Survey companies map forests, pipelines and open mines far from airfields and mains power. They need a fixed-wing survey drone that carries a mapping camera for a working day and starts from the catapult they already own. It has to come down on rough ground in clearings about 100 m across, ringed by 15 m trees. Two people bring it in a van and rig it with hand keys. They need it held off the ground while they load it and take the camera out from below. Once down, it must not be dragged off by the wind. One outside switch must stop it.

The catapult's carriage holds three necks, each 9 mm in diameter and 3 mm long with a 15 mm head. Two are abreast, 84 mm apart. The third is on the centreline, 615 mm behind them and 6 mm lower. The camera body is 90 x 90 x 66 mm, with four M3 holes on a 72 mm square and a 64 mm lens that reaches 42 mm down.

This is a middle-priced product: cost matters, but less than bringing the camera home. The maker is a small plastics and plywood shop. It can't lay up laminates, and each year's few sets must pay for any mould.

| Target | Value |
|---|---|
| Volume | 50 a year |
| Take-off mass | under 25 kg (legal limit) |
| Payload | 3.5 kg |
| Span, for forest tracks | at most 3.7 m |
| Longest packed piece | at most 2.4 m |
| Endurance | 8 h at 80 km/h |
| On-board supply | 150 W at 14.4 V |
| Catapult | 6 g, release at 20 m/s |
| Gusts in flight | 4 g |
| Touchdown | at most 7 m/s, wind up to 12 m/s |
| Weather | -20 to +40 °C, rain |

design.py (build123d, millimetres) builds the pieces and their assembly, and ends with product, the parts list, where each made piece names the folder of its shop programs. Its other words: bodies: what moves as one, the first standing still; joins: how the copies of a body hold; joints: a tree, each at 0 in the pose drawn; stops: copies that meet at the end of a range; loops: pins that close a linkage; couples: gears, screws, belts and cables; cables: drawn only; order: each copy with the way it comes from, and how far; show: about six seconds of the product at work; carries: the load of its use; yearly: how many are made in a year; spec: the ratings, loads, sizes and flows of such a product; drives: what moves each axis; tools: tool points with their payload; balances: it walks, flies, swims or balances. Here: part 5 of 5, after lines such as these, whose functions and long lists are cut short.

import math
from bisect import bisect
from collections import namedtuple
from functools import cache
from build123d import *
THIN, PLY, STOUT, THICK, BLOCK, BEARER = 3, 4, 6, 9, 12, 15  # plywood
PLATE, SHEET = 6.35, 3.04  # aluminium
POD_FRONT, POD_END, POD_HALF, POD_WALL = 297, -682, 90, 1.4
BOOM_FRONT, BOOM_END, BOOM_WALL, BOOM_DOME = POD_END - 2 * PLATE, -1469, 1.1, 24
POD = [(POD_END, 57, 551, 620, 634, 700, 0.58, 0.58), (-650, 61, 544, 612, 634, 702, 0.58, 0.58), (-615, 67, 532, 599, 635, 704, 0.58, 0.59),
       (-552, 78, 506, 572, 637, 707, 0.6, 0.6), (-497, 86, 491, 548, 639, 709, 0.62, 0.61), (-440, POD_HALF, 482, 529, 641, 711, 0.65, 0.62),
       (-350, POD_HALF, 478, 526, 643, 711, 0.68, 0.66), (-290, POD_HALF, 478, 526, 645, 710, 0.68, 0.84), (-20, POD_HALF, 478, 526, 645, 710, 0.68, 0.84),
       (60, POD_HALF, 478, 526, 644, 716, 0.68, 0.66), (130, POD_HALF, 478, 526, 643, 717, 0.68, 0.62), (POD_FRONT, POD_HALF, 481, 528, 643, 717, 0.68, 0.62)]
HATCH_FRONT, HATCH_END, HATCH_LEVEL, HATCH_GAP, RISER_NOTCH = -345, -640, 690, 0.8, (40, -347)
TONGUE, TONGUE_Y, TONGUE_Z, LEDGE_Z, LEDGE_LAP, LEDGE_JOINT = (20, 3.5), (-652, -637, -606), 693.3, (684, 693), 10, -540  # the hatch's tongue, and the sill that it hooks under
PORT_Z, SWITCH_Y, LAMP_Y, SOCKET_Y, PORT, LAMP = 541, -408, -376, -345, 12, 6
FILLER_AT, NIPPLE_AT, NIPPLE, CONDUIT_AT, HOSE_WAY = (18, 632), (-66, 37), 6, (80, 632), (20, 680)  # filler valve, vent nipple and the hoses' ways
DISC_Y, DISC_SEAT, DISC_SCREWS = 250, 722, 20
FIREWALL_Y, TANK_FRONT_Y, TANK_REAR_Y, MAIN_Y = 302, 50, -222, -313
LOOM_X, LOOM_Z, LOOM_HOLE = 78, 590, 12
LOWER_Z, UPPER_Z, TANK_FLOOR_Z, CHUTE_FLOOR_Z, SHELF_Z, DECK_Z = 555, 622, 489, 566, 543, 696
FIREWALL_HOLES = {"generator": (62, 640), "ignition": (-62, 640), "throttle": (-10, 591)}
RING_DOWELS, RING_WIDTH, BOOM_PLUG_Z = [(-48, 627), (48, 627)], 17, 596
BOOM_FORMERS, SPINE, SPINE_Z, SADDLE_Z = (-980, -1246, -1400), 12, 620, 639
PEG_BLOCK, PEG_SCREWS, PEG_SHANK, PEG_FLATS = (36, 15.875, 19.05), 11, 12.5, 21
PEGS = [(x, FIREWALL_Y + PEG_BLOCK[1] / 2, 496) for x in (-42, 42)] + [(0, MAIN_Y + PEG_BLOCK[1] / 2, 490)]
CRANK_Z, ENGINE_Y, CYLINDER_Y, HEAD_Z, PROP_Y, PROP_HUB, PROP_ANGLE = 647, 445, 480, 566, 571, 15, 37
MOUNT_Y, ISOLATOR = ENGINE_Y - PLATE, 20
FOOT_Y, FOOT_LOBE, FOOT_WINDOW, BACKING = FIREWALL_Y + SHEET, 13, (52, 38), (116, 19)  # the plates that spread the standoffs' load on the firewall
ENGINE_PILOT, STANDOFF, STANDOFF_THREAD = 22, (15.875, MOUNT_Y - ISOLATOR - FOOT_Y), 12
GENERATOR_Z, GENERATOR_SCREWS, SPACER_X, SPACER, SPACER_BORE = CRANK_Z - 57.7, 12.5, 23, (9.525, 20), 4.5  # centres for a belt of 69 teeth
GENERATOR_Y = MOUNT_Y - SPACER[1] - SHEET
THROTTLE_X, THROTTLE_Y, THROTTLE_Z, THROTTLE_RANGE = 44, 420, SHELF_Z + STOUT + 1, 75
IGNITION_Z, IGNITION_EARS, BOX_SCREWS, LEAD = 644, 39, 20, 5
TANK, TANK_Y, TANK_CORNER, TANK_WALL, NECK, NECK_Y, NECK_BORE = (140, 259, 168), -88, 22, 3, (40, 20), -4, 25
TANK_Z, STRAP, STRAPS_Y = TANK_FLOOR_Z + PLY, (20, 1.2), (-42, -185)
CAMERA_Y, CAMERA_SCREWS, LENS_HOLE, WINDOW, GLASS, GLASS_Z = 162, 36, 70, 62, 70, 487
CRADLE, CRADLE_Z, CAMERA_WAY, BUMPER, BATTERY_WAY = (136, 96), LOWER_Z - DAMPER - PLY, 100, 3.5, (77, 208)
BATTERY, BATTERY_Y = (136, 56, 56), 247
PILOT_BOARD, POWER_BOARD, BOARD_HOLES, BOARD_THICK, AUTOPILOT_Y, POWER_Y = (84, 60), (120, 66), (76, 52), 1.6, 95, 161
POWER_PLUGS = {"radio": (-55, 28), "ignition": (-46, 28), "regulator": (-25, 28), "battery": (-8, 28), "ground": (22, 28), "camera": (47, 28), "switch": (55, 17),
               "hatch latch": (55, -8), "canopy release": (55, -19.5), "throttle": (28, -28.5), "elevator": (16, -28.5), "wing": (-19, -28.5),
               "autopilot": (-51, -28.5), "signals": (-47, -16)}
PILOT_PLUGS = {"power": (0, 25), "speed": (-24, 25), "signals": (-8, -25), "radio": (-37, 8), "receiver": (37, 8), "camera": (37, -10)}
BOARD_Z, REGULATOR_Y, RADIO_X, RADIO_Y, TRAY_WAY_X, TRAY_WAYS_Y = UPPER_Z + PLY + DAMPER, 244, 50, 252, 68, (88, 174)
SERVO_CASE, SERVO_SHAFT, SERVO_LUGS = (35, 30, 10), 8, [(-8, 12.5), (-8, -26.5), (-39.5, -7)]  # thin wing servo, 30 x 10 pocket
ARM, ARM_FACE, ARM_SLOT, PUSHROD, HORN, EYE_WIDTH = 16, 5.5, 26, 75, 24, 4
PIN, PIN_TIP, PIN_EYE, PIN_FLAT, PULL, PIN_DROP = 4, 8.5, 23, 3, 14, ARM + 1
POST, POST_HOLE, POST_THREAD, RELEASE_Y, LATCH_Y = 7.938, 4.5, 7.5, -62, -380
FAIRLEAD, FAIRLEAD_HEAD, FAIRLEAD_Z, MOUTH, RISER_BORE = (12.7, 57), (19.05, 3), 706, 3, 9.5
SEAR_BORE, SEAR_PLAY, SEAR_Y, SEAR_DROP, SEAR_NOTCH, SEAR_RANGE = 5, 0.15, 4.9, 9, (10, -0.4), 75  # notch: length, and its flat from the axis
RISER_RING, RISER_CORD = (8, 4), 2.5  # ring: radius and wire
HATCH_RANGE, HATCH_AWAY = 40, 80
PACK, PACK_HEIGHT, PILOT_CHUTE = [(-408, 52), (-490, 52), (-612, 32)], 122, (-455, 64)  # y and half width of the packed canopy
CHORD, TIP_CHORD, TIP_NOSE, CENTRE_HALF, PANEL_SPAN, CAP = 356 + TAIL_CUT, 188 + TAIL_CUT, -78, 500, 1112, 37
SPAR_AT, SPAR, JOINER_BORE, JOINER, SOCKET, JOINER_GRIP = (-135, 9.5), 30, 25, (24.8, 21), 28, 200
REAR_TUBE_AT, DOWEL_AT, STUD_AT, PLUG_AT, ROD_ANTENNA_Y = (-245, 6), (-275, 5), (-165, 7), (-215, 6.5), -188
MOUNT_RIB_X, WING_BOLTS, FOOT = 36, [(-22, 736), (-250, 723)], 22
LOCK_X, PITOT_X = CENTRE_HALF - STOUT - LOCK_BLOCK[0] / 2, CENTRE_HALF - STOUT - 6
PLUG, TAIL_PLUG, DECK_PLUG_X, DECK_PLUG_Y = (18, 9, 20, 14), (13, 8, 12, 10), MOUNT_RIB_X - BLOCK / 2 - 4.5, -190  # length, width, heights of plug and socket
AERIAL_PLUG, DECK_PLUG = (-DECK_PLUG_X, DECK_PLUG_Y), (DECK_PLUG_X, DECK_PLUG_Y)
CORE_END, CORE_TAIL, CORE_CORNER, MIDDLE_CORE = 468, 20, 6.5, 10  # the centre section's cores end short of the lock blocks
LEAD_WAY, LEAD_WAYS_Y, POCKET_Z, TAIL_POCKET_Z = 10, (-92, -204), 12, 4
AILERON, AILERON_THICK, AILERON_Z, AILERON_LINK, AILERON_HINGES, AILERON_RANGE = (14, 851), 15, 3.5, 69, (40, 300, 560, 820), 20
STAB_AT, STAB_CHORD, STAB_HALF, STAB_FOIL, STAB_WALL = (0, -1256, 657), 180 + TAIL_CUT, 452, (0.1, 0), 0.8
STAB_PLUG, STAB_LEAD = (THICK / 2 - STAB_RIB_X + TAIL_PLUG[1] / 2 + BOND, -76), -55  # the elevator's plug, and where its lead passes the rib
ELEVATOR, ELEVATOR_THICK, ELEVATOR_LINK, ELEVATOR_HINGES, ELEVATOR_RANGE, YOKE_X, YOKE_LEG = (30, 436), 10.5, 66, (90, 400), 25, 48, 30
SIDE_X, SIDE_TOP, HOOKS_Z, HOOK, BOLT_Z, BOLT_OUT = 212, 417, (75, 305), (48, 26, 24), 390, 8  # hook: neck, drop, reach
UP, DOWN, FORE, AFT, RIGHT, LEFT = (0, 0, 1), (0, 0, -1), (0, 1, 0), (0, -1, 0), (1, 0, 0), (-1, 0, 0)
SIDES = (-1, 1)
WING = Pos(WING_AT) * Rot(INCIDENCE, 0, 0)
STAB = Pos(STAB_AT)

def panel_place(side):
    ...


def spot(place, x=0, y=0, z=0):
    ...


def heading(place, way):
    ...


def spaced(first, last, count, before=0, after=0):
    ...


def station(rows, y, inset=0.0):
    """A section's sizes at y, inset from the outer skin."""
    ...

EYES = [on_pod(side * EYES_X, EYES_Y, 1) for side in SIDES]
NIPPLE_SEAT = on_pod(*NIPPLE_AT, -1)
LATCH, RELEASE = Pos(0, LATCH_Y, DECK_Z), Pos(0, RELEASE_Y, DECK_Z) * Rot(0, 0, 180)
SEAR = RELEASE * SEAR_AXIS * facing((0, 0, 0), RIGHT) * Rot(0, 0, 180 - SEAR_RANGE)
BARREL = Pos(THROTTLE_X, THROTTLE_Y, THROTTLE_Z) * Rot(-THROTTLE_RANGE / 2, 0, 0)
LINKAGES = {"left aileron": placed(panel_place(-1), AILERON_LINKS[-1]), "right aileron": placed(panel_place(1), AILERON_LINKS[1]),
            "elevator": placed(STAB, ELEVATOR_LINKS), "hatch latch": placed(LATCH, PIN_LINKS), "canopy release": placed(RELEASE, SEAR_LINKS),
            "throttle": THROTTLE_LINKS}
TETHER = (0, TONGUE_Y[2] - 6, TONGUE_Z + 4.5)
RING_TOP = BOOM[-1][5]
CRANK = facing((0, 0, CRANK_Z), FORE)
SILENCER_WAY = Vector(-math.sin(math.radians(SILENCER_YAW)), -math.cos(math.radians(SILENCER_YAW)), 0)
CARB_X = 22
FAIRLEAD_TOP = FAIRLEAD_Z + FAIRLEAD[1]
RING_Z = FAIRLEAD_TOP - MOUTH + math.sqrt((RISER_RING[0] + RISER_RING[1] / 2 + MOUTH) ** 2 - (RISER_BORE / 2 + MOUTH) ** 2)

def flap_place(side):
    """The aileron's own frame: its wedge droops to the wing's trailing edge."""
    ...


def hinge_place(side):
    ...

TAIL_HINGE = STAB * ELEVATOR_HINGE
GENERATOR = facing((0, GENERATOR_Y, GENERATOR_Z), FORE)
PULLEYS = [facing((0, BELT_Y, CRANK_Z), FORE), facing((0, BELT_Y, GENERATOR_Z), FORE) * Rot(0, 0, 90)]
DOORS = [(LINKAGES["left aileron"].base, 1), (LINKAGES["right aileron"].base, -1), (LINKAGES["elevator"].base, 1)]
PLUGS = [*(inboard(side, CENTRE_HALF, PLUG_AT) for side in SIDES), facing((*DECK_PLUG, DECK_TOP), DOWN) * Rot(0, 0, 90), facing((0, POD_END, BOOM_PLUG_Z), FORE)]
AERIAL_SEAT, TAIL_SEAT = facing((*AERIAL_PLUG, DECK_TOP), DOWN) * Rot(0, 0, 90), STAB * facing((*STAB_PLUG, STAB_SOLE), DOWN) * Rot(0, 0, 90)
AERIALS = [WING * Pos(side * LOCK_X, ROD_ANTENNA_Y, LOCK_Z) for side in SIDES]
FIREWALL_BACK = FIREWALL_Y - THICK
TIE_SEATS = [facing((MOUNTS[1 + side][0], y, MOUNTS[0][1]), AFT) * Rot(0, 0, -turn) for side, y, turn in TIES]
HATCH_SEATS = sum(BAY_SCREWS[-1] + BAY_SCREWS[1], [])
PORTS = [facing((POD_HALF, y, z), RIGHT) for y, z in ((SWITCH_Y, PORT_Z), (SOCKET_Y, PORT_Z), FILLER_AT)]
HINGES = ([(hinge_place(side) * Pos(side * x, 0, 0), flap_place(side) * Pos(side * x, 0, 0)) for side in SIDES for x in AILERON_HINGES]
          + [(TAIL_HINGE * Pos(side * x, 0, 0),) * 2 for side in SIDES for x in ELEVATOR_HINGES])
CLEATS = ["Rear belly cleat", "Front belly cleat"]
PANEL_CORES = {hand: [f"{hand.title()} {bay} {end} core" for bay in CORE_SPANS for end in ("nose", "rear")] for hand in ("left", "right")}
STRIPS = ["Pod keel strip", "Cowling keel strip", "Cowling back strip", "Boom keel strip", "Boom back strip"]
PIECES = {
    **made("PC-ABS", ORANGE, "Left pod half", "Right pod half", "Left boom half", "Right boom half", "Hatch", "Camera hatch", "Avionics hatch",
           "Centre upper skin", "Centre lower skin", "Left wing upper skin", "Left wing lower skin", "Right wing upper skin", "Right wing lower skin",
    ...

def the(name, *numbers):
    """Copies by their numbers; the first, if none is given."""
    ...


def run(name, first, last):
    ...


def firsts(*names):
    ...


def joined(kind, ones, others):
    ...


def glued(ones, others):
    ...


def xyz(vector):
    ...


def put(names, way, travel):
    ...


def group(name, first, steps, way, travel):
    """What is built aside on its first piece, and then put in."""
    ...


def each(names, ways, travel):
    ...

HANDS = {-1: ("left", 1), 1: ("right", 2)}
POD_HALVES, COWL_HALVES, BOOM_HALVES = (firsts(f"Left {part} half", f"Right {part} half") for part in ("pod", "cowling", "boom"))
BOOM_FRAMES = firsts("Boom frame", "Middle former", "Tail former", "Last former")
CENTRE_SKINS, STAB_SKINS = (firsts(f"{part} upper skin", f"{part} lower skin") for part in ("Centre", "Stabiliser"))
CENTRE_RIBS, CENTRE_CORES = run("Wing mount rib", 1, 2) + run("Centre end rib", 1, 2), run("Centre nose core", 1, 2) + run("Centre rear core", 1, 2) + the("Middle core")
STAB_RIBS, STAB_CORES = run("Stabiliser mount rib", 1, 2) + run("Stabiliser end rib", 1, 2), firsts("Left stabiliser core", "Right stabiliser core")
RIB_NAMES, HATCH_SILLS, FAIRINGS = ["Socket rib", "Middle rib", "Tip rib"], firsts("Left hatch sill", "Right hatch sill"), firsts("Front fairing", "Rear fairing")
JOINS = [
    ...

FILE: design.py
    *joined("tie", run("Tank strap", 1, 2), the("Fuel tank")), *joined("tie", the("Battery strap"), firsts("Battery", "Lower tray")),
    *glued(the("Hatch"), the("Hatch tongue")), *joined("rests", the("Parachute"), the("Parachute floor")),
    *glued(BOOM_FRAMES, BOOM_HALVES + the("Boom spine")), *glued(the("Boom frame"), the("Boom ring") + the("Plug", 4)),
    *joined("press", the("Boom ring"), run("Ring dowel", 1, 2)), *glued(the("Tail saddle"), BOOM_FRAMES[2:] + BOOM_HALVES + the("Tail socket")),
    *glued(CENTRE_RIBS, CENTRE_SKINS + firsts("Wing spar", "Rear spar")), *glued(the("Plug", 3), the("Wing mount rib", 2)), *glued(the("Pitot tube"), the("Centre end rib", 2)),
    *glued(CENTRE_CORES, CENTRE_SKINS), *glued(the("Aerial plug"), the("Wing mount rib")), *glued(the("Tail plug"), the("Stabiliser mount rib")),
    *glued(STAB_RIBS + STAB_CORES, STAB_SKINS), *glued(STAB_RIBS, the("Stabiliser spar")), *([f"Hinge block-{k}", f"Hinge fork-{k}", "glue"] for k in range(1, len(HINGES) + 1)),
    *glued(the("Elevator spar"), STAB_SKINS + STAB_RIBS[:2] + run("Hinge fork", 9, 12) + run("Hinge block", 9, 12)),
    *glued(the("Left elevator"), the("Elevator yoke") + the("Control horn", 3) + the("Hinge tongue", 9, 10)),
    *glued(the("Right elevator"), the("Elevator yoke") + the("Hinge tongue", 11, 12)), *glued(the("Tail door frame"), STAB_SKINS[1:]),
    *joined("rests", POD_HALVES, run("Cradle liner", 1, 2))]
for n, (name, frame) in enumerate(zip(CLEATS, ("Front tank frame", "Firewall")), 1):
    JOINS += [*glued(the(name), the(frame)), *joined("press", the(name), the("Hatch insert", 2 * n - 1, 2 * n))]
for hand, n in HANDS.values():
    skins, ribs = firsts(f"{hand.title()} wing upper skin", f"{hand.title()} wing lower skin"), [f"{name}-{n}" for name in RIB_NAMES]
    JOINS += [
        *glued(the("Centre end rib", n), the("Lock block", n) + the("Socket", n)), [*skins, "glue"],
        *glued(ribs + the("Root rib", n) + the("Aileron spar", n) + firsts(*PANEL_CORES[hand]), skins),
        *glued(the("Shear web", n), ribs + the("Spar cap", 2 * n - 1, 2 * n)),
        *glued(skins[1:], the("Spar cap", 2 * n - 1) + the(f"{hand.title()} door frame")), *glued(skins[:1], the("Spar cap", 2 * n)),
        *glued(the("Aileron spar", n), ribs[:2] + run("Hinge fork", 4 * n - 3, 4 * n) + run("Hinge block", 4 * n - 3, 4 * n)),
        *glued(the(f"{hand.title()} tip cap"), ribs[-1:]),
        *glued(the("Joiner socket", n), ribs[:1] + the("Root rib", n) + the("Wing joiner", n)),
        *glued(the("Socket block", n), the("Joiner socket", n) + the("Shear web", n) + the("Root rib", n)),
        *joined("tie", the("Cable tie", n), the("Engine standoff", 2 * n - 1)), *joined("press", the("Wing bearer", n), the("Wing T-nut", n) + the("Small T-nut", n + 4)),
        *glued(the("Root rib", n), the("Lock stud", n) + the("Incidence pin", n) + the("Plug", n)),
        *glued(the("Aileron", n), the("Control horn", n) + run("Hinge tongue", 4 * n - 3, 4 * n)),
        *glued(the("Fin core", n) + the("Fin foot", n) + the("Fin grommet", 2 * n - 1, 2 * n), the("Fin left skin", n) + the("Fin right skin", n)),
        *glued(the("Fin left skin", n), the("Fin right skin", n)), *glued(the("Fin core", n), the("Fin foot", n)),
        *joined("press", the("Stabiliser end rib", n), the("Fin insert", 2 * n - 1, 2 * n)),
        *glued(the("Cradle plate", n), the("Cradle liner", n))]

# What each servo moves: its copies, the joint's place and axis, its range, and its peak torque or force and speed behind the linkage
SERVO_TORQUE, SERVO_SPEED = 1.1, 400
FLAP_DRIVE = (SERVO_TORQUE * HORN / ARM, SERVO_SPEED * ARM / HORN)
PIN_DRIVE = (1000 * SERVO_TORQUE / ARM, math.radians(SERVO_SPEED) * ARM)
OUTPUTS = {
    **{f"{hand} aileron": (the("Aileron", n) + the("Control horn", n) + run("Hinge tongue", 4 * n - 3, 4 * n), "hinge", hinge_place(side) * Pos(side * AILERON_LINK, 0, 0), RIGHT,
                           [-AILERON_RANGE, AILERON_RANGE], FLAP_DRIVE) for side, (hand, n) in HANDS.items()},
    "elevator": (firsts("Left elevator", "Right elevator", "Elevator yoke") + the("Control horn", 3) + run("Hinge tongue", 9, 12), "hinge",
                 TAIL_HINGE * Pos(ELEVATOR_HINGES[0], 0, 0), RIGHT, [-ELEVATOR_RANGE, ELEVATOR_RANGE], FLAP_DRIVE),
    "hatch latch": (the("Lock pin", 1), "slide", LATCH * Pos(0, 0, -PIN_DROP), FORE, [0, PULL], PIN_DRIVE),
    "canopy release": (firsts("Release sear", "Sear clip", "Sear lever", "Sear washer", "Sear screw"), "hinge", SEAR, UP, [0, SEAR_RANGE], (SERVO_TORQUE, SERVO_SPEED)),
    "throttle": (the("Throttle barrel"), "hinge", BARREL, RIGHT, [0, THROTTLE_RANGE], (SERVO_TORQUE, SERVO_SPEED))}

# The stand counts with the airframe, which only rests in it
BODIES = {"airframe": the("Firewall"),
          "propeller": firsts("Crankshaft", "Propeller", "Propeller washer", "Propeller nut", "Spinner nut", "Crank pulley", "Pulley set screw"),
          "generator": firsts("Generator rotor", "Generator pulley") + the("Pulley set screw", 2),
          "hatch": firsts("Hatch", "Hatch tongue", "Hatch post", "Cord eye"), "riser": firsts("Riser ring", "Riser loop", "Riser slug")}


def joint(name, kind, on, place, axis, **more):
    return {"name": name, "type": kind, "on": on, "moves": name, "at": xyz(place.position), "axis": xyz(heading(place, axis)), **more}


HATCH_PIVOT = Pos(0, HATCH_END, station(POD, HATCH_END)[4])
JOINTS = [joint("propeller", "hinge", "airframe", CRANK * Pos(0, 0, PROP_Y), UP), joint("generator", "hinge", "airframe", GENERATOR, UP),
          joint("hatch", "turn-slide", "airframe", HATCH_PIVOT * Rot(HATCH_RANGE, 0, 0), FORE, about=list(RIGHT), range={"turn": [0, HATCH_RANGE], "slide": [0, HATCH_AWAY]},
                after={"hatch latch": PULL, "hatch.turn": HATCH_RANGE}, comes_out=True, holds_by="load"),
          joint("riser", "slide", "airframe", RELEASE, UP, range=[0, 100], after={"canopy release": SEAR_RANGE}, comes_out=True, holds_by="load")]
DRIVES = [{"joint": "propeller", "by": firsts("Engine", "Crankshaft"), "rated": 2.5, "peak": 3, "speed": 6 * 8000}]
LOOPS = []
# Rods and servo arms only follow their linkages, and use less than the range that they are given
for n, (name, (moved, kind, place, axis, limits, (effort, speed))) in enumerate(OUTPUTS.items(), 1):
    links = LINKAGES[name]
    BODIES |= {name: moved + the("Link screw", n + 6), f"{name} rod": the("Pushrod", n), f"{name} servo": the("Servo output", n) + the("Link screw", n)}
    JOINTS += [joint(name, kind, "airframe", place, axis, range=limits), joint(f"{name} rod", "hinge", name, links.far, UP, range=[-90, 90]),
               joint(f"{name} servo", "hinge", "airframe", links.arm, RIGHT, range=[-90, 90])]
    LOOPS.append({"between": [f"{name} rod", f"{name} servo"], "at": xyz(links.near.position), "axis": xyz(heading(links.near, UP))})
    DRIVES.append({"joint": name, "by": the("Servo", n) + the("Servo output", n), "rated": round(0.6 * effort, 2), "peak": round(effort, 2), "speed": round(speed)})


def servo_steps(n, way):
    return [put(the("Servo", n) + the("Servo output", n), way, 40), put(run("Servo screw", 3 * n - 2, 3 * n), way, 12)]


def rod_steps(n):
    way = heading(list(LINKAGES.values())[n - 1].near, UP)
    return [put(the("Pushrod", n), way, 10), put(the("Link screw", n, n + 6), way, 10)]


def door_steps(n, door):
    up = heading(DOORS[n - 1][0], UP)
    return [*group(f"servo door {n}", door, servo_steps(n, up), -up, 30), put(the("Servo screw", 17 + 2 * n, 18 + 2 * n), -up, 12), *rod_steps(n)]


def hinge_steps(first, last, way):
    return [put(the("Hinge fork", k) + the("Hinge tongue", k), way, 25) for k in range(first, last + 1)]


def panel_steps(side):
    (hand, n), place = HANDS[side], panel_place(side)
    up, aft, out, inward = heading(place, UP), heading(hinge_place(side), AFT), heading(place, (side, 0, 0)), (-side, 0, 0)
    steps = [put([f"{name}-{n}" for name in RIB_NAMES], up, 60), put(the("Spar cap", 2 * n - 1), -up, 20), put(the("Spar cap", 2 * n), up, 20),
             put(the("Socket block", n), heading(place, AFT), 20), put(the("Aileron spar", n), aft, 20), put(run("Hinge block", 4 * n - 3, 4 * n), up, 20),
             put(the("Joiner socket", n), inward, 30),
             *group(f"{hand} root rib", the("Root rib", n), [put(the("Lock stud", n), (side, 0, 0), 35), put(the("Incidence pin", n) + the("Plug", n), inward, 25)], inward, 30),
             put(the("Wing joiner", n), inward, JOINER_GRIP + 10), put(firsts(*PANEL_CORES[hand]), up, 60),
             *group(f"{hand} lower skin", the(f"{hand.title()} wing lower skin"), [put(the(f"{hand.title()} door frame"), up, 20)], -up, 50),
             put(the(f"{hand.title()} wing upper skin"), up, 50), put(the(f"{hand.title()} tip cap"), out, 20),
             *group(f"{hand} aileron", the("Aileron", n), hinge_steps(4 * n - 3, 4 * n, heading(flap_place(side), FORE)), aft, 30), put(the("Control horn", n), -up, 20),
             *door_steps(n, the("Servo door" if side < 0 else "Right servo door"))]
    return [*group(f"{hand} panel", the("Shear web", n), steps, (side, 0, 0), JOINER_GRIP + 20), put(the("Panel lock screw", n), heading(WING, UP), 25)]


def fin_steps(side):
    hand, n = HANDS[side]
    steps = [put(the("Fin foot", n), DOWN, 15), put(the("Fin left skin", n), LEFT, 15), put(the("Fin right skin", n), RIGHT, 15), put(the("Fin grommet", 2 * n - 1, 2 * n), (side, 0, 0), 15)]
    return [*group(f"{hand} fin", the("Fin core", n), steps, (side, 0, 0), 20), put(the("Fin screw", 2 * n - 1, 2 * n), (side, 0, 0), 20)]


def end_rib_steps(side):
    hand, n = HANDS[side]
    steps = [put(the("Lock block", n) + (the("Pitot tube") if side > 0 else []), (-side, 0, 0), 20), put(the("Socket", n), (-side, 0, 0), 20)]
    return group(f"{hand} end rib", the("Centre end rib", n), steps, (side, 0, 0), 40)

def deck_steps():
    steps = [put(run("Wing T-nut", 3, 4) + the("Pin guide"), DOWN, 20), put(run("Guide screw", 1, 2), UP, 15), put(the("Hatch post"), UP, 35),
             put(the("Lock pin"), FORE, 25), *servo_steps(4, DOWN), *rod_steps(4)]
    return group("deck", the("Deck"), steps, UP, 70)


def release_steps():
    out = heading(SEAR, UP)
    steps = [put(the("Socket", 3) + firsts("Aerial socket", "Release block"), DOWN, 20), put(run("Guide screw", 3, 4), UP, 15), put(the("Riser slug"), UP, 30),
             put(the("Release sear"), out, 30), put(the("Sear clip"), heading(SEAR, LEFT), 8), *each(firsts("Sear lever", "Sear washer", "Sear screw"), [out] * 3, 10),
             *servo_steps(5, DOWN), *rod_steps(5)]
    return group("release plate", the("Release plate"), steps, UP, 70)


def bearer_steps(n):
    return group(f"bearer {n}", the("Wing bearer", n), [put(the("Wing T-nut", n) + the("Small T-nut", n + 4), DOWN, 10)], AFT, 20)


def engine_steps():
    generator = [put(firsts("Generator stator", "Generator rotor"), AFT, 30), put(run("Unit screw", 23, 24), FORE, 12), put(the("Generator pulley"), FORE, 20),
                 put(the("Pulley set screw", 2), heading(PULLEYS[1], RIGHT), 12)]
    steps = [put(firsts("Engine", "Crankshaft", "Throttle barrel"), FORE, 60), put(run("Engine screw", 5, 8), AFT, 15), put(the("Crank pulley"), AFT, 20),
             put(the("Pulley set screw"), heading(PULLEYS[0], RIGHT), 22), put(run("Generator spacer", 1, 2), AFT, 10),
             *group("generator", the("Generator plate"), generator, AFT, 40), put(run("Washer M4", 9, 10), AFT, 10), put(run("Tension screw", 1, 2), AFT, 32),
             {"put": the("Generator belt"), "in_place": "wound"}, put(the("Belt guard"), AFT, 60), put(run("Washer M4", 11, 12), AFT, 10), put(run("Guard screw", 1, 2), AFT, 32)]
    return group("engine", the("Engine plate"), steps, FORE, 80)


def boom_steps():
    steps = [put(run("Ring dowel", 1, 2), FORE, 15), put(the("Boom frame"), AFT, 15), put(the("Plug", 4), AFT, 25), put(the("Boom spine"), AFT, 15),
             put(the("Middle former"), AFT, 440), put(the("Tail former"), AFT, 175), put(the("Last former"), AFT, 20),
             *group("saddle", the("Tail saddle"), [put(run("Small T-nut", 1, 4) + the("Tail socket"), DOWN, 15)], AFT, 30),
             *each(firsts(*STRIPS[3:]), (DOWN, UP), 15), *each(BOOM_HALVES, (LEFT, RIGHT), 70), put(the("Cord eye", 2), UP, 12)]
    return [*group("boom", the("Boom ring"), steps, AFT, 30), put(run("Washer M4", 5, 8), FORE, 10), put(run("Frame screw", 5, 8), FORE, 25)]


def stabiliser_steps():
    steps = [*each(STAB_RIBS[:2], (LEFT, RIGHT), STAB_HALF), put(the("Elevator spar"), AFT, 20),
             put(STAB_CORES + run("Hinge block", 9, 12) + the("Tail plug"), UP, 30)]
    for side, (hand, n) in HANDS.items():
        steps += group(f"{hand} stabiliser end", the("Stabiliser end rib", n), [put(the("Fin insert", 2 * n - 1, 2 * n), (side, 0, 0), 12)], (side, 0, 0), 20)
    steps += [*group("elevator", the("Elevator yoke"), [put(firsts("Left elevator", "Right elevator"), AFT, 35), *hinge_steps(9, 12, FORE)], AFT, 30),
              *group("stabiliser lower skin", STAB_SKINS[1:], [put(the("Tail door frame"), UP, 20)], DOWN, 30), put(STAB_SKINS[:1], UP, 30),
              put(the("Control horn", 3), DOWN, 20), *door_steps(3, the("Servo door", 2))]
    return [*group("stabiliser", the("Stabiliser spar"), steps, UP, 50), put(run("Tail bolt", 1, 4), UP, 25), *fin_steps(-1), *fin_steps(1)]


def centre_steps():
    """Ring, loop and slug come spliced together, and the slug is dropped down the fairlead while the sear is open"""
    up = heading(WING, UP)
    steps = [put(CENTRE_RIBS[:1], LEFT, CENTRE_HALF), put(the("Rear spar"), LEFT, CENTRE_HALF + 60), put(run("Riser block", 1, 2), RIGHT, 20),
             put(the("Middle core"), RIGHT, CENTRE_HALF + 10), put(CENTRE_RIBS[1:2], RIGHT, CENTRE_HALF), put(the("Plug", 3) + the("Aerial plug"), DOWN, 30),
             *end_rib_steps(-1), *end_rib_steps(1), put(run("Aerial base", 1, 2), -up, 20), put(CENTRE_CORES[:4], up, 60),
             put(CENTRE_SKINS[1:], -up, 50), put(CENTRE_SKINS[:1], up, 50), put(the("Fairlead"), UP, 60), put(run("Rod antenna", 1, 2), -up, 25)]
    return [*group("centre section", the("Wing spar"), steps, UP, 90), put(run("Washer M5", 1, 4), UP, 30),
            put(run("Front wing bolt", 1, 2) + run("Rear wing bolt", 1, 2), UP, 90), put(the("Riser ring"), UP, 15), {"put": the("Riser loop"), "in_place": "threaded"}]


def cleat_steps():
    def inserts(*numbers):
        return [put(the("Hatch insert", k), heading(HATCH_SEATS[k - 1], UP), 10) for k in numbers]

    return [*group("rear cleat", the(CLEATS[0]), inserts(1, 2), DOWN, 40), *group("front cleat", the(CLEATS[1]), inserts(3, 4), DOWN, 40),
            *group("avionics sill", the("Avionics sill"), [*inserts(5, 6, 7, 8), put(the("Hatch seal"), UP, 10)], UP, 40)]


def pod_half_steps():
    right = [put(firsts("Main switch", "Ground socket", "Filler valve", "Status lamp", "Air scoop"), RIGHT, 30),
             put(run("Panel nut", 1, 3) + HATCH_SILLS[1:], LEFT, 80)]
    left = [put(HATCH_SILLS[:1], RIGHT, 80), put(the("Vent nipple"), heading(NIPPLE_SEAT, UP), 15)]
    return [put(the(STRIPS[0]), DOWN, 15), put(the("Rear hatch sill"), UP, 20), *group("right pod half", POD_HALVES[1:], right, RIGHT, 110), *group("left pod half", POD_HALVES[:1], left, LEFT, 110),
            put(run("Wall screw", 1, 2), RIGHT, 15), put(the("Scoop filter"), FORE, 10), put(FAIRINGS[:1], UP, 30), put(FAIRINGS[1:], UP, 30)]


def payload_steps():
    """The radios go in through the camera's opening."""
    radios = [{"put": the(name), "path": [[0, 0, 8], [-side * RADIO_X, CAMERA_Y - RADIO_Y, 0], [0, 0, -130]]} for side, name in zip(SIDES, ("Radio modem", "Survey receiver"))]
    return [*radios, put(run("Radio screw", 1, 4), DOWN, 12),
            *group("camera", the("Camera cradle"), [put(the("Survey camera"), UP, 50), put(run("Unit screw", 5, 8), DOWN, 12)], DOWN, 140),
            put(run("Unit screw", 9, 12) + run("Catch washer", 1, 2), DOWN, 12), put(run("Catch screw", 3, 4), DOWN, 15),
            put(the("Battery"), DOWN, 90), {"put": the("Battery strap"), "in_place": "tied"}]


def cowling_steps():
    steps = [put(the("Heat shield"), RIGHT, 40), put(firsts(*STRIPS[1:3]), RIGHT, 20), put(COWL_HALVES[1:], RIGHT, 30), put(the("Inlet frame"), FORE, 10)]
    return [*group("cowling", COWL_HALVES[:1], steps, FORE, 320), put(run("Cowling screw", 1, 2), LEFT, 15), put(run("Cowling screw", 3, 4), RIGHT, 15)]


def hatch_steps():
    glazing = [put(the("Window frame"), UP, 25), put(the("Window gasket"), UP, 10), put(the("Camera window"), UP, 10)]
    return [*group("camera hatch", the("Camera hatch"), glazing, DOWN, 30), put(the("Avionics hatch"), UP, 30),
            *each(run("Hatch screw", 1, 8), [heading(seat, UP) for seat in HATCH_SEATS], 12)]


def stand_steps():
    steps = [{"put": run("Side plate", 1, 2), "path": [[0, 0, HOOK[1]], [0, 45, 0]]}, {"put": the("Cradle plate", 2), "path": [[0, 0, -HOOK[1]], [0, 45, 0]]},
             put(run("Cradle liner", 1, 2), UP, 240), put(the("Stand bolt", 1, 3), FORE, 20), put(the("Stand bolt", 2, 4), AFT, 20),
             put(run("Stand screw", 1, 8), LEFT, 12), put(run("Stand screw", 9, 16), RIGHT, 12)]
    return group("stand", the("Cradle plate"), steps, DOWN, 260)


ORDER = [
    {"put": the("Firewall")}, put(run("Cowling lug", 1, 4) + run("Peg block", 1, 2) + the("Foot plate") + run("Cable grommet", 1, 3), FORE, 20),
    put(run("Engine standoff", 1, 4) + the("Ignition module"), FORE, 20), put(run("Washer M3", 1, 2), FORE, 10), put(run("Ignition screw", 1, 2), FORE, 10),
    put(run("Backing bar", 1, 2), AFT, 10), put(run("Washer M4", 1, 4) + run("Peg washer", 1, 4) + run("Washer M5", 5, 8), AFT, 10),
    put(run("Frame screw", 1, 4) + run("Peg screw", 1, 4) + run("Standoff screw", 1, 4), AFT, 30),
    *group("throttle shelf", the("Throttle shelf"), servo_steps(6, UP), FORE, 30), put(run("Longeron", 1, 4) + the("Fuel conduit"), AFT, 20), put(the("Eye beam"), AFT, 550),
    *group("camera tray", the("Lower tray"), [
        put(run("Damper", 1, 4) + run("Washer M4", 17, 18), DOWN, 15), put(run("Catch post", 1, 2), DOWN, 15),
        put(run("Unit screw", 1, 4) + run("Washer M4", 15, 16) + the("Camera bumper"), UP, 12), put(run("Catch screw", 1, 2), UP, 15)], AFT, 640),
    *group("avionics tray", the("Upper tray"), [
        put(run("Damper", 5, 8) + run("Board spacer", 1, 4) + the("Generator regulator"), UP, 15), put(run("Unit screw", 13, 22) + run("Wall block", 1, 2), DOWN, 12),
        put(firsts("Autopilot board", "Power board"), UP, 20), put(run("Short screw", 1, 8), UP, 10)], AFT, 640),
    put(the("Front tank frame"), AFT, 380), put(the("Tank floor") + run("Tank pad", 1, 2), AFT, 30), put(the("Fuel tank"), AFT, 380), put(the("Tank stopper"), UP, 200),
    {"put": run("Tank strap", 1, 2), "in_place": "tied"}, *bearer_steps(1), *bearer_steps(2),
    *group("rear tank frame", the("Rear tank frame"), [put(run("Tank pad", 3, 4), FORE, 10)], AFT, 110),
    *group("main frame", the("Main frame"), [
        put(the("Peg doubler"), AFT, 10), put(the("Peg block", 3), FORE, 15), put(run("Peg washer", 5, 6), AFT, 10), put(run("Peg screw", 5, 6), AFT, 25)], AFT, 20),
    *deck_steps(), put(the("Parachute floor"), AFT, 20),
    *group("end frame", the("End frame"), [put(the("Socket", 4), FORE, 20), put(the("Pod ring"), AFT, 10)], AFT, 20),
    *boom_steps(), *cleat_steps(), *pod_half_steps(), *each(run("Screw eye", 1, 2), [heading(eye, UP) for eye in EYES], 20),
    *release_steps(), put(run("Washer M4", 13, 14), UP, 10), put(run("Plate screw", 1, 2), UP, 40), *payload_steps(), *hatch_steps(),
    *group("antenna", the("Antenna pad"), [put(the("Satellite antenna"), UP, 10), put(run("Short screw", 9, 10), DOWN, 12)], UP, 20),
    put(run("Engine isolator", 1, 4), FORE, 15), *engine_steps(), put(run("Engine screw", 1, 4), FORE, 15), *rod_steps(6),
    {"put": run("Cable tie", 1, 3), "in_place": "tied"}, put(run("Launch peg", 1, 3), DOWN, 30), *cowling_steps(),
    {"put": the("Silencer"), "path": [xyz(SILENCER_WAY * 9), [-80, 0, 0]]},
    *each(firsts("Propeller", "Propeller washer", "Propeller nut", "Spinner nut"), [FORE] * 4, 35),
    *stabiliser_steps(), put(the("Parachute"), UP, 160),
    {"group": "hatch", "steps": [{"put": the("Hatch")}, put(the("Hatch tongue"), DOWN, 15)]},
    {**put(["@hatch"], heading(Rot(HATCH_RANGE, 0, 0), FORE), HATCH_AWAY), "turn": {"at": xyz(HATCH_PIVOT.position), "axis": list(RIGHT), "angle": HATCH_RANGE}},
    put(the("Cord eye"), UP, 12), *centre_steps(), *panel_steps(-1), *panel_steps(1), *stand_steps()]


def cable(diameter, finish, *points, start="airframe"):
    points = [Vector(p) for p in points]
    ways = [(b - a).normalized() for a, b in zip(points[:1] + points[:-1], points[1:] + points[-1:])]
    return {"d": diameter, "finish": finish, "through": [["airframe" if k else start, xyz(p), xyz(way)] for k, (p, way) in enumerate(zip(points, ways))]}


def flat_lead(*points):
    """Return, supply and signal, side by side."""
    return [cable(1.1, colour, *(Vector(p) + Vector(0.8, 0, 0.8) * k for p in points)) for k, colour in enumerate(("brown rubber", "red rubber", "orange rubber"), -1)]


def on_board(plugs, middle, name):
    """The last two points of a lead that comes down into a board's plug."""
    x, y = plugs[name]
    return [(x, middle + y, BOARD_Z + BOARD_THICK + height) for height in (18, 6)]


def to_power(name):
    return on_board(POWER_PLUGS, POWER_Y, name)


def to_pilot(name):
    return on_board(PILOT_PLUGS, AUTOPILOT_Y, name)


def in_frame(place, *points):
    return [spot(place, *p) for p in points]


def to_servo(name, hand=1, level=2):
    return in_frame(LINKAGES[name].base, (-24 * hand, SERVO_SHAFT + 10, level), (-24 * hand, SERVO_SHAFT, level))


def through_firewall(name, aside=0.0):
    x, z = FIREWALL_HOLES[name]
    return [(x + aside, y, z) for y in (FIREWALL_BACK - 4, FIREWALL_Y + 4)]


def through_tie(n):
    """Forward along a lower engine standoff."""
    return in_frame(TIE_SEATS[n - 1], *[(0, (STANDOFF[0] + LEAD) / 2, z) for z in (4, -4)])


def along_tank(side, level, out=0.0):
    """Aft through the frames' slots."""
    return [(side * (LOOM_X + out), y, LOOM_Z + level) for y in (TANK_FRONT_Y + 10, TANK_FRONT_Y - 20, TANK_REAR_Y, MAIN_Y - 14)]


def through_tray(side, way, ahead=0.0, out=0.0):
    """Up through the rear (0) or front (1) way in the upper tray, and past the boards' edge."""
    return [(side * (TRAY_WAY_X + out - 1), TRAY_WAYS_Y[way] + ahead, z) for z in (UPPER_Z - 8, UPPER_Z + 8, BOARD_Z + 5)]


def along_centre(side, y):
    """Outward in a core's groove."""
    return in_frame(WING, *[(side * x, y, PLUG_AT[1] + 1) for x in spaced(MOUNT_RIB_X + 14, CORE_END, 3)])


def over_tank(x, z):
    """Between the wing bearers, past the tank's neck and under the release."""
    return [(0.7 * x, TANK_FRONT_Y + 5, z), (0.7 * x, TANK_FRONT_Y - 10, z), (x, NECK_Y + 14, z), (x, NECK_Y - 14, z), (x, RELEASE_Y + 20, z), (x, RELEASE_Y - 44, z)]


def over_boards(x):
    return [(x, POWER_Y - 44, 668), (x, AUTOPILOT_Y - 20, 671)]


def from_stopper(side):
    """A hose from the stopper out through a wing bearer, and down outside the longeron."""
    y, z = HOSE_WAY
    return [(side * x, *at) for x, *at in ((15, NECK_Y, STOPPER_Z), (21, NECK_Y + 5, STOPPER_Z), (24, y - 4, z + 3), (30, y, z), (44, y, z), (72, y - 6, 672), (83.5, y - 16, 657))]


RED, BLACK, SIGNAL, COAX, HOSE = "red rubber", "black rubber", "grey rubber", "black plastic", "yellow rubber"
SWITCH_BACK, DECK_PLUG_TOP = POD_HALF - 24, spot(PLUGS[2], z=-PLUG[2])
LASHING_Z, LASHING_RADIUS = FAIRLEAD_TOP - FAIRLEAD_HEAD[1] - 1.2, FAIRLEAD[0] / 2 + 1.25
STOPPER_Z, RADIO_Z, RADIO_END, BATTERY_OUT = TANK_Z + TANK[2] + NECK[1] + 6, LOWER_Z + PLY + 9, RADIO_Y - 35, BATTERY[0] / 2
TO_FILLER, FROM_FILLER = (in_frame(PORTS[2], (end * 12, 0, -11.5), (end * 6, 0, -11.5))[::-end] for end in SIDES)

# Supply rails, all made on the power board.
# Bus: 14.4 V, 10.4 A from the generator's regulator behind 15 A, or the battery behind the main switch, 10 A and a diode, or the ground socket.
# The battery is charged through 3.4 ohm, with 0.35 A at 13.2 V.
# Control rails: two of 6 V, 5 A, one for the ailerons and one for elevator and throttle. A servo stalls at 2.5 A, and each has a fuse of 3 A.
# Ignition: 6 V, 0.5 A from a converter of its own, which runs while the autopilot enables it; its Hall signal goes to the autopilot's speed input.
# Payload rail: 12 V, 3 A; camera, modem and lamp.
# Reserve: fed from the bus, and from the battery by a fuse of its own, so that it outlives a short on the bus. It gives the logic rail, 5 V, 3 A, for autopilot,
# receiver and pitot, and the recovery rail, 6 V, 3 A, for hatch latch and canopy release, which never move together.
# Each servo has its encoder inside, and takes its pulses from a timer output of the autopilot by way of the power board.
# Grey leads are sheathed and carry their own return; coaxial leads return by their screen.
# Leads end in the plugs that their units come with, a servo's just inside its door; only the plugs between the airframe's parts are drawn
# Fuel: the feed hose runs from the clunk through the filler valve, and past the avionics in a conduit that is sealed in both frames. The vent ends under the belly.
# Stop: one pole of the main switch lies in the ignition's supply and the other in the battery's, so it stops the engine, and with it generator and servos.
CABLES = [
    cable(LEAD, BLACK, (12.4, GENERATOR_Y - 4, GENERATOR_Z + 12.4), (28, 392, 620), *through_tie(2)[::-1], (56, 330, 632), *through_firewall("generator")[::-1], (58, 268, 644), (45, 258, 646)),
    cable(5, SIGNAL, (-25, REGULATOR_Y - 43, 664), (-25, REGULATOR_Y - 49, 665), *to_power("regulator")),
    cable(4, BLACK, (BATTERY_OUT, 238, 546), (75, 226, 546), (BATTERY_WAY[0], BATTERY_WAY[1] + 3, LOWER_Z), (75, 204, 572), (68, 188, 598), *through_tray(1, 1, 7),
          (50, 186, 668), (4, 186, 671), *to_power("battery")),
    cable(4, RED, (BATTERY_OUT, 226, 544), (73, 214, 544), (BATTERY_WAY[0], BATTERY_WAY[1] - 3, LOWER_Z), (77, 201, 566), (77, 186, 575), (77, 150, 580),
          *along_tank(1, -8), (72, -365, 568), (56, -392, 548), (SWITCH_BACK, SWITCH_Y, PORT_Z)),
    cable(4, RED, (SWITCH_BACK, SWITCH_Y, PORT_Z + 3), (62, -398, 552), (74, -385, 566), (77, -355, 584), *along_tank(1, 0)[::-1], (72, 150, 592),
          *through_tray(1, 1, 2, -2), (50, 181, 668), (4, 181, 671), *to_power("battery")),
    cable(4, SIGNAL, (SWITCH_BACK, SOCKET_Y, PORT_Z), (60, -350, 548), (73, -354, 562), (76, -345, 590), *along_tank(1, 8)[::-1], (70, 150, 600),
          *through_tray(1, 1, -3, -2), (50, 176, 668), (28, 180, 667), *to_power("ground")),
    cable(3, SIGNAL, (SWITCH_BACK, SWITCH_Y - 2, PORT_Z), (60, -404, 552), (78, -385, 570), *along_tank(1, 4, 3.6)[::-1], (78, 150, 598),
          *through_tray(1, 1, -6, 3), (63, 172, 662), *to_power("switch")),
    cable(3, SIGNAL, (SWITCH_BACK, SWITCH_Y, PORT_Z - 3), (60, -396, 538), (68, LAMP_Y, PORT_Z), (POD_HALF - 7, LAMP_Y, PORT_Z)),
    cable(3, SIGNAL, (-29, FOOT_Y + 12, IGNITION_Z), (-48, 324, 643), *through_firewall("ignition", 2)[::-1], (-54, 225, 652), (-50, 200, 664), *to_power("ignition")),
    cable(2, SIGNAL, (-29, FOOT_Y + 16, IGNITION_Z), (-50, 328, 643), *through_firewall("ignition", -2)[::-1], (-58, 225, 658), (-58, 200, 670), (-40, 132, 670), *to_pilot("speed")),
    cable(LEAD, BLACK, (-14, FOOT_Y + 22, 638), (-26, 342, 630), *through_tie(1), (-30, 390, 621), (-27, 404, 574), (-22, 424, 522), (-4, 452, 508), (0, CYLINDER_Y - 18, 525)),
    cable(2, SIGNAL, (0, 530, CRANK_Z + 18), (0, 505, 684), (-4, MOUNT_Y, 693), (-10, 360, 675), (-10, FOOT_Y + 22, 652)),
    *flat_lead(*to_servo("throttle")[::-1], (4, 362, 572), (-8, 326, 589), *through_firewall("throttle")[::-1], (20, 240, 596), (56, 214, 596), (58, 120, 598),
               *through_tray(1, 0, 6, -2), (52, 108, 664), (32, 126, 666), *to_power("throttle")),
    cable(4, HOSE, *from_stopper(1), (81, -2, 642), *TO_FILLER),
    cable(4, HOSE, *FROM_FILLER, *[(CONDUIT_AT[0], y, CONDUIT_AT[1]) for y in spaced(TANK_FRONT_Y - 8, FIREWALL_Y + 8, 6)], (70, 345, 626), (57, 380, 614), *through_tie(3),
          (50, 409, 596), (34, 410, 578), (CARB_X, 412, THROTTLE_Z + 16)),
    cable(4, HOSE, *from_stopper(-1), (-80, 16, 636), (-68, 38, 612), (-67, 39, 560), (-66, 39, 525), *in_frame(NIPPLE_SEAT, (0, 0, -13), (0, 0, -10))),
    cable(3.2, COAX, (0, DISC_Y, DISC_SEAT), (0, DISC_Y, 704), (16, 242, 690), (42, 222, 680), (56, 204, 672), (66, 190, 660),
          *through_tray(1, 1, 4, 4)[::-1], (66, 186, 590), (RADIO_X + 14, 205, 572), (RADIO_X + 14, RADIO_END, RADIO_Z)),
    *flat_lead((RADIO_X + 4, RADIO_END, RADIO_Z), (RADIO_X + 4, 205, 572), (54, 180, 584), (60, 110, 596), *through_tray(1, 0, 0, -3), (52, 96, 660), *to_pilot("receiver")),
    cable(3, SIGNAL, (45, 130, 600), (56, 118, 604), *through_tray(1, 0, -6, -1), (52, 84, 660), *to_pilot("camera")),
    cable(3, SIGNAL, (45, 150, 600), (57, 158, 604), *through_tray(1, 1, -7, -2), (60, 180, 664), *to_power("camera")),
    cable(3, SIGNAL, (-RADIO_X - 6, RADIO_END, RADIO_Z), (-RADIO_X - 7, 205, 573), (-62, 188, 596), *through_tray(-1, 1, 6, -1), (-62, 186, 661), *to_power("radio")),
    cable(3, SIGNAL, (-RADIO_X, RADIO_END, RADIO_Z), (-RADIO_X - 1, 205, 572), (-54, 180, 584), (-60, 112, 598), *through_tray(-1, 0, 6, -1), (-52, 100, 660), *to_pilot("radio")),
    cable(4, SIGNAL, *to_power("autopilot")[::-1], (-26, 126, 674), *to_pilot("power")),
    cable(4, SIGNAL, *to_power("signals")[::-1], (-42, 130, 678), (-20, 90, 676), *to_pilot("signals")),
    cable(4, SIGNAL, *to_power("wing")[::-1], *over_boards(-16), *over_tank(-24, 668), (-6, -176, 668), (DECK_PLUG[0] - 4, DECK_PLUG[1], 674), spot(PLUGS[2], z=PLUG[3])),
    *flat_lead(*to_power("canopy release")[::-1], *over_boards(24), *over_tank(24, 673), (24, RELEASE_Y - 92, 678), *to_servo("canopy release", level=-3)),
    *flat_lead(*to_power("hatch latch")[::-1], *over_boards(18), *over_tank(24, 668), (10, -200, 672), (4, TANK_REAR_Y, 676), (-16, -244, 682), *to_servo("hatch latch", level=-3)),
    *flat_lead(*to_power("elevator")[::-1], (8, 112, 668), (-50, 84, 667), *through_tray(-1, 0, -4)[::-1], *along_tank(-1, 0), (-72, -500, 586), (-50, -600, 590),
               (-12, -650, BOOM_PLUG_Z), spot(PLUGS[3], z=PLUG[3])),
    *flat_lead(spot(PLUGS[3], z=-PLUG[2]), (0, BOOM_FORMERS[0] + 20, BOOM_PLUG_Z + 2), (0, BOOM_FORMERS[0] - 20, BOOM_PLUG_Z + 3), (-16, BOOM_FORMERS[1] + 30, SPINE_Z + 5),
               (-17, BOOM_FORMERS[1] - 12, SPINE_Z + 6), spot(TAIL_SEAT, 20, 12, 17), spot(TAIL_SEAT, z=TAIL_PLUG[3])),
    *flat_lead(spot(TAIL_SEAT, z=-TAIL_PLUG[2]), *in_frame(STAB, (-1, STAB_LEAD - 10, 3), (-4, STAB_LEAD - 2, 0), (-18, STAB_LEAD + 2, 0), (-45, -32, 1), (-90, -26, 1)), *to_servo("elevator")),
    cable(2, SIGNAL, DECK_PLUG_TOP, *in_frame(WING, (20, -215, 14), (14, -175, -2), (18, SPAR_AT[0], -10), (20, -120, -4), (20, -110, 3), (27, LEAD_WAYS_Y[0], 4)),
          *along_centre(1, LEAD_WAYS_Y[0]), *in_frame(WING, (CORE_END + 12, -72, 4), (PITOT_X, -34, 0)))]
for side, (hand, n) in HANDS.items():
    CABLES += [
        *flat_lead(DECK_PLUG_TOP, *in_frame(WING, (DECK_PLUG[0] - 4, -216, 12), (side * 20, -207, 8)), *along_centre(side, LEAD_WAYS_Y[1] - 2.5), spot(PLUGS[n - 1], z=PLUG[3])),
        *flat_lead(spot(PLUGS[n - 1], z=-PLUG[2]), *in_frame(panel_place(side), (side * 45, -208, 7), (side * 80, -196, 6)), *to_servo(f"{hand} aileron", -side)),
        cable(2.5, COAX, (2 * side - RADIO_X - 15, RADIO_END, RADIO_Z), (2 * side - 66, 205, 573), (-68, 184, 594), *through_tray(-1, 1, 2 * side - 3), (-60, 160, 668),
              (-34, 100, 681 + 1.5 * side), *over_tank(-25, 674.5 + 1.5 * side), (-24, -170, 675 + 1.5 * side), spot(AERIAL_SEAT, 4 * side, z=PLUG[3])),
        cable(2.5, COAX, spot(AERIAL_SEAT, 4 * side, z=-PLUG[2]), *in_frame(WING, (AERIAL_PLUG[0] + 3, -212, 10), (side * 8 - 12, -201, 7)),
              *along_centre(side, LEAD_WAYS_Y[1] + 2.5), *in_frame(WING, (side * (CORE_END + 3), ROD_ANTENNA_Y - 8, -3)), spot(AERIALS[n - 1], -side * 5, z=-4)),
        cable(2, BLACK, spot(EYES[n - 1], z=7), (side * 30, 60, 742), *in_frame(WING, (side * 22, -22, 19.5), (side * 15, -66, 29)),
              *[(side * LASHING_RADIUS * math.cos(turn), RELEASE_Y - LASHING_RADIUS * math.sin(turn), LASHING_Z) for turn in spaced(0, math.pi / 2, 4)])]

# The riser runs from its ring over the wing and through the hatch's notch to the canopy, and the hatch is tied to the pilot chute.
# Lashing cords go round the fairlead, past the hatch, over the stabiliser and back under the boom.
CABLES += [
    cable(2.5, BLACK, (0, RELEASE_Y - RISER_RING[0], RING_Z), *in_frame(WING, (4, -150, 32.5), (10, -190, 30), (18, -250, 22.7), (27, -305, 13.7), (35, -356, 3.5)),
          (RISER_NOTCH[0], RISER_NOTCH[1] + 6, 710), (RISER_NOTCH[0], RISER_NOTCH[1] - 2, 703), (RISER_NOTCH[0], -375, 690), (34, -414, 680)),
    cable(1.5, "white fabric", TETHER, (TONGUE[0] / 2 + 2, *TETHER[1:]), (16, -604, 696), (18, -560, 695), (-16, -540, 695), (0, PILOT_CHUTE[0] - PILOT_CHUTE[1] / 2, 698), start="hatch"),
    cable(1.5, "grey fabric", (-LASHING_RADIUS, RELEASE_Y, LASHING_Z), *in_frame(WING, (-22, -160, 30.5), (-42, -250, 21.7), (-70, -356, 3)), (-77, -350, 687), (-74, -450, 687),
          (-56, -560, 687), (-38, -648, 689), (-16, -680, 700), (0, BOOM_FRONT + PLATE / 2, RING_TOP + 7), (0, STAB_AT[1] + 6, 666)),
    cable(3, "white fabric", *in_frame(STAB, (0, 8, 8.5), (0, -55, 11), (0, -125, 7.9), (2, -178, 3), (14, -186, -4), (25, -183, -18), (24, -174, -38), (16, -166, -49), (6, -160, -53))),
    cable(1.5, "grey fabric", *in_frame(STAB, (6, -160, -53)), (4, -1000, 555), (2, -520, 484), (0, PEGS[2][1] - 5, PEGS[2][2] - PEG_SHANK - 4.5))]

product = {
    "name": "Fixed-wing survey drone", "yearly": 50, "pieces": PIECES, "bodies": BODIES, "joins": JOINS, "joints": JOINTS, "loops": LOOPS, "drives": DRIVES,
    "couples": [{"follows": "generator", "drive": "propeller", "between": firsts("Generator pulley", "Crank pulley"), "belt": "Generator belt-1"}],
    "stops": [{"joint": "hatch.turn", "at": 0, "between": firsts("Hatch post", "Pin guide")}, {"joint": "riser", "at": 0, "between": firsts("Riser slug", "Release block")}],
    "tools": [{"on": "Camera cradle-1", "at": [CAMERA_SCREWS, CAMERA_Y, CRADLE_Z + PLY], "payload_kg": 3.5}],
    "balances": True, "cables": CABLES, "order": ORDER, "carries": [{"on": the("Camera cradle"), "newtons": 35}],
    # Mass: 22 kg at take-off, less 4 kg of fuel and 2.3 kg of payload that isn't fitted, plus an estimated 3.6 kg of stand.
    "spec": {"size": [3300, None, None], "grams": 19300, "volts": 14.4, "watts": 150, "celsius": [-20, 40], "rpm": 8000, "use": "aircraft, outdoor",
             "flows": [  # through the tank, from the vent to the feed; the hoses are among the cables
                 {"of": "petrol", "bar": 0.1, "in": [-14, NECK_Y, STOPPER_Z], "out": [14, NECK_Y, STOPPER_Z], "bore": 2}],
             "loads": [{"on": "Riser ring-1", "newtons": 1100, "way": UP},  # the canopy opens at 5 g
                       *({"on": peg, "newtons": 430, "way": FORE} for peg in run("Launch peg", 1, 3))]},  # launch at 6 g
    "show": [{"move": {"throttle": 60, "propeller": 720}, "seconds": 1.2, "steady": True},
             {"move": {"left aileron": 20, "right aileron": -20, "elevator": -25, "propeller": 1620}, "seconds": 1, "steady": True},
             {"move": {"left aileron": -20, "right aileron": 20, "elevator": 25, "propeller": 2520}, "seconds": 1, "steady": True},
             {"move": {"left aileron": 0, "right aileron": 0, "elevator": 0, "throttle": 0, "propeller": 2880}, "seconds": 1},
             {"move": {"hatch latch": PULL}, "seconds": 0.4}, {"move": {"hatch.turn": HATCH_RANGE}, "seconds": 0.5}, {"move": {"hatch.slide": HATCH_AWAY}, "seconds": 0.4},
             {"move": {"canopy release": SEAR_RANGE}, "seconds": 0.5}],
}
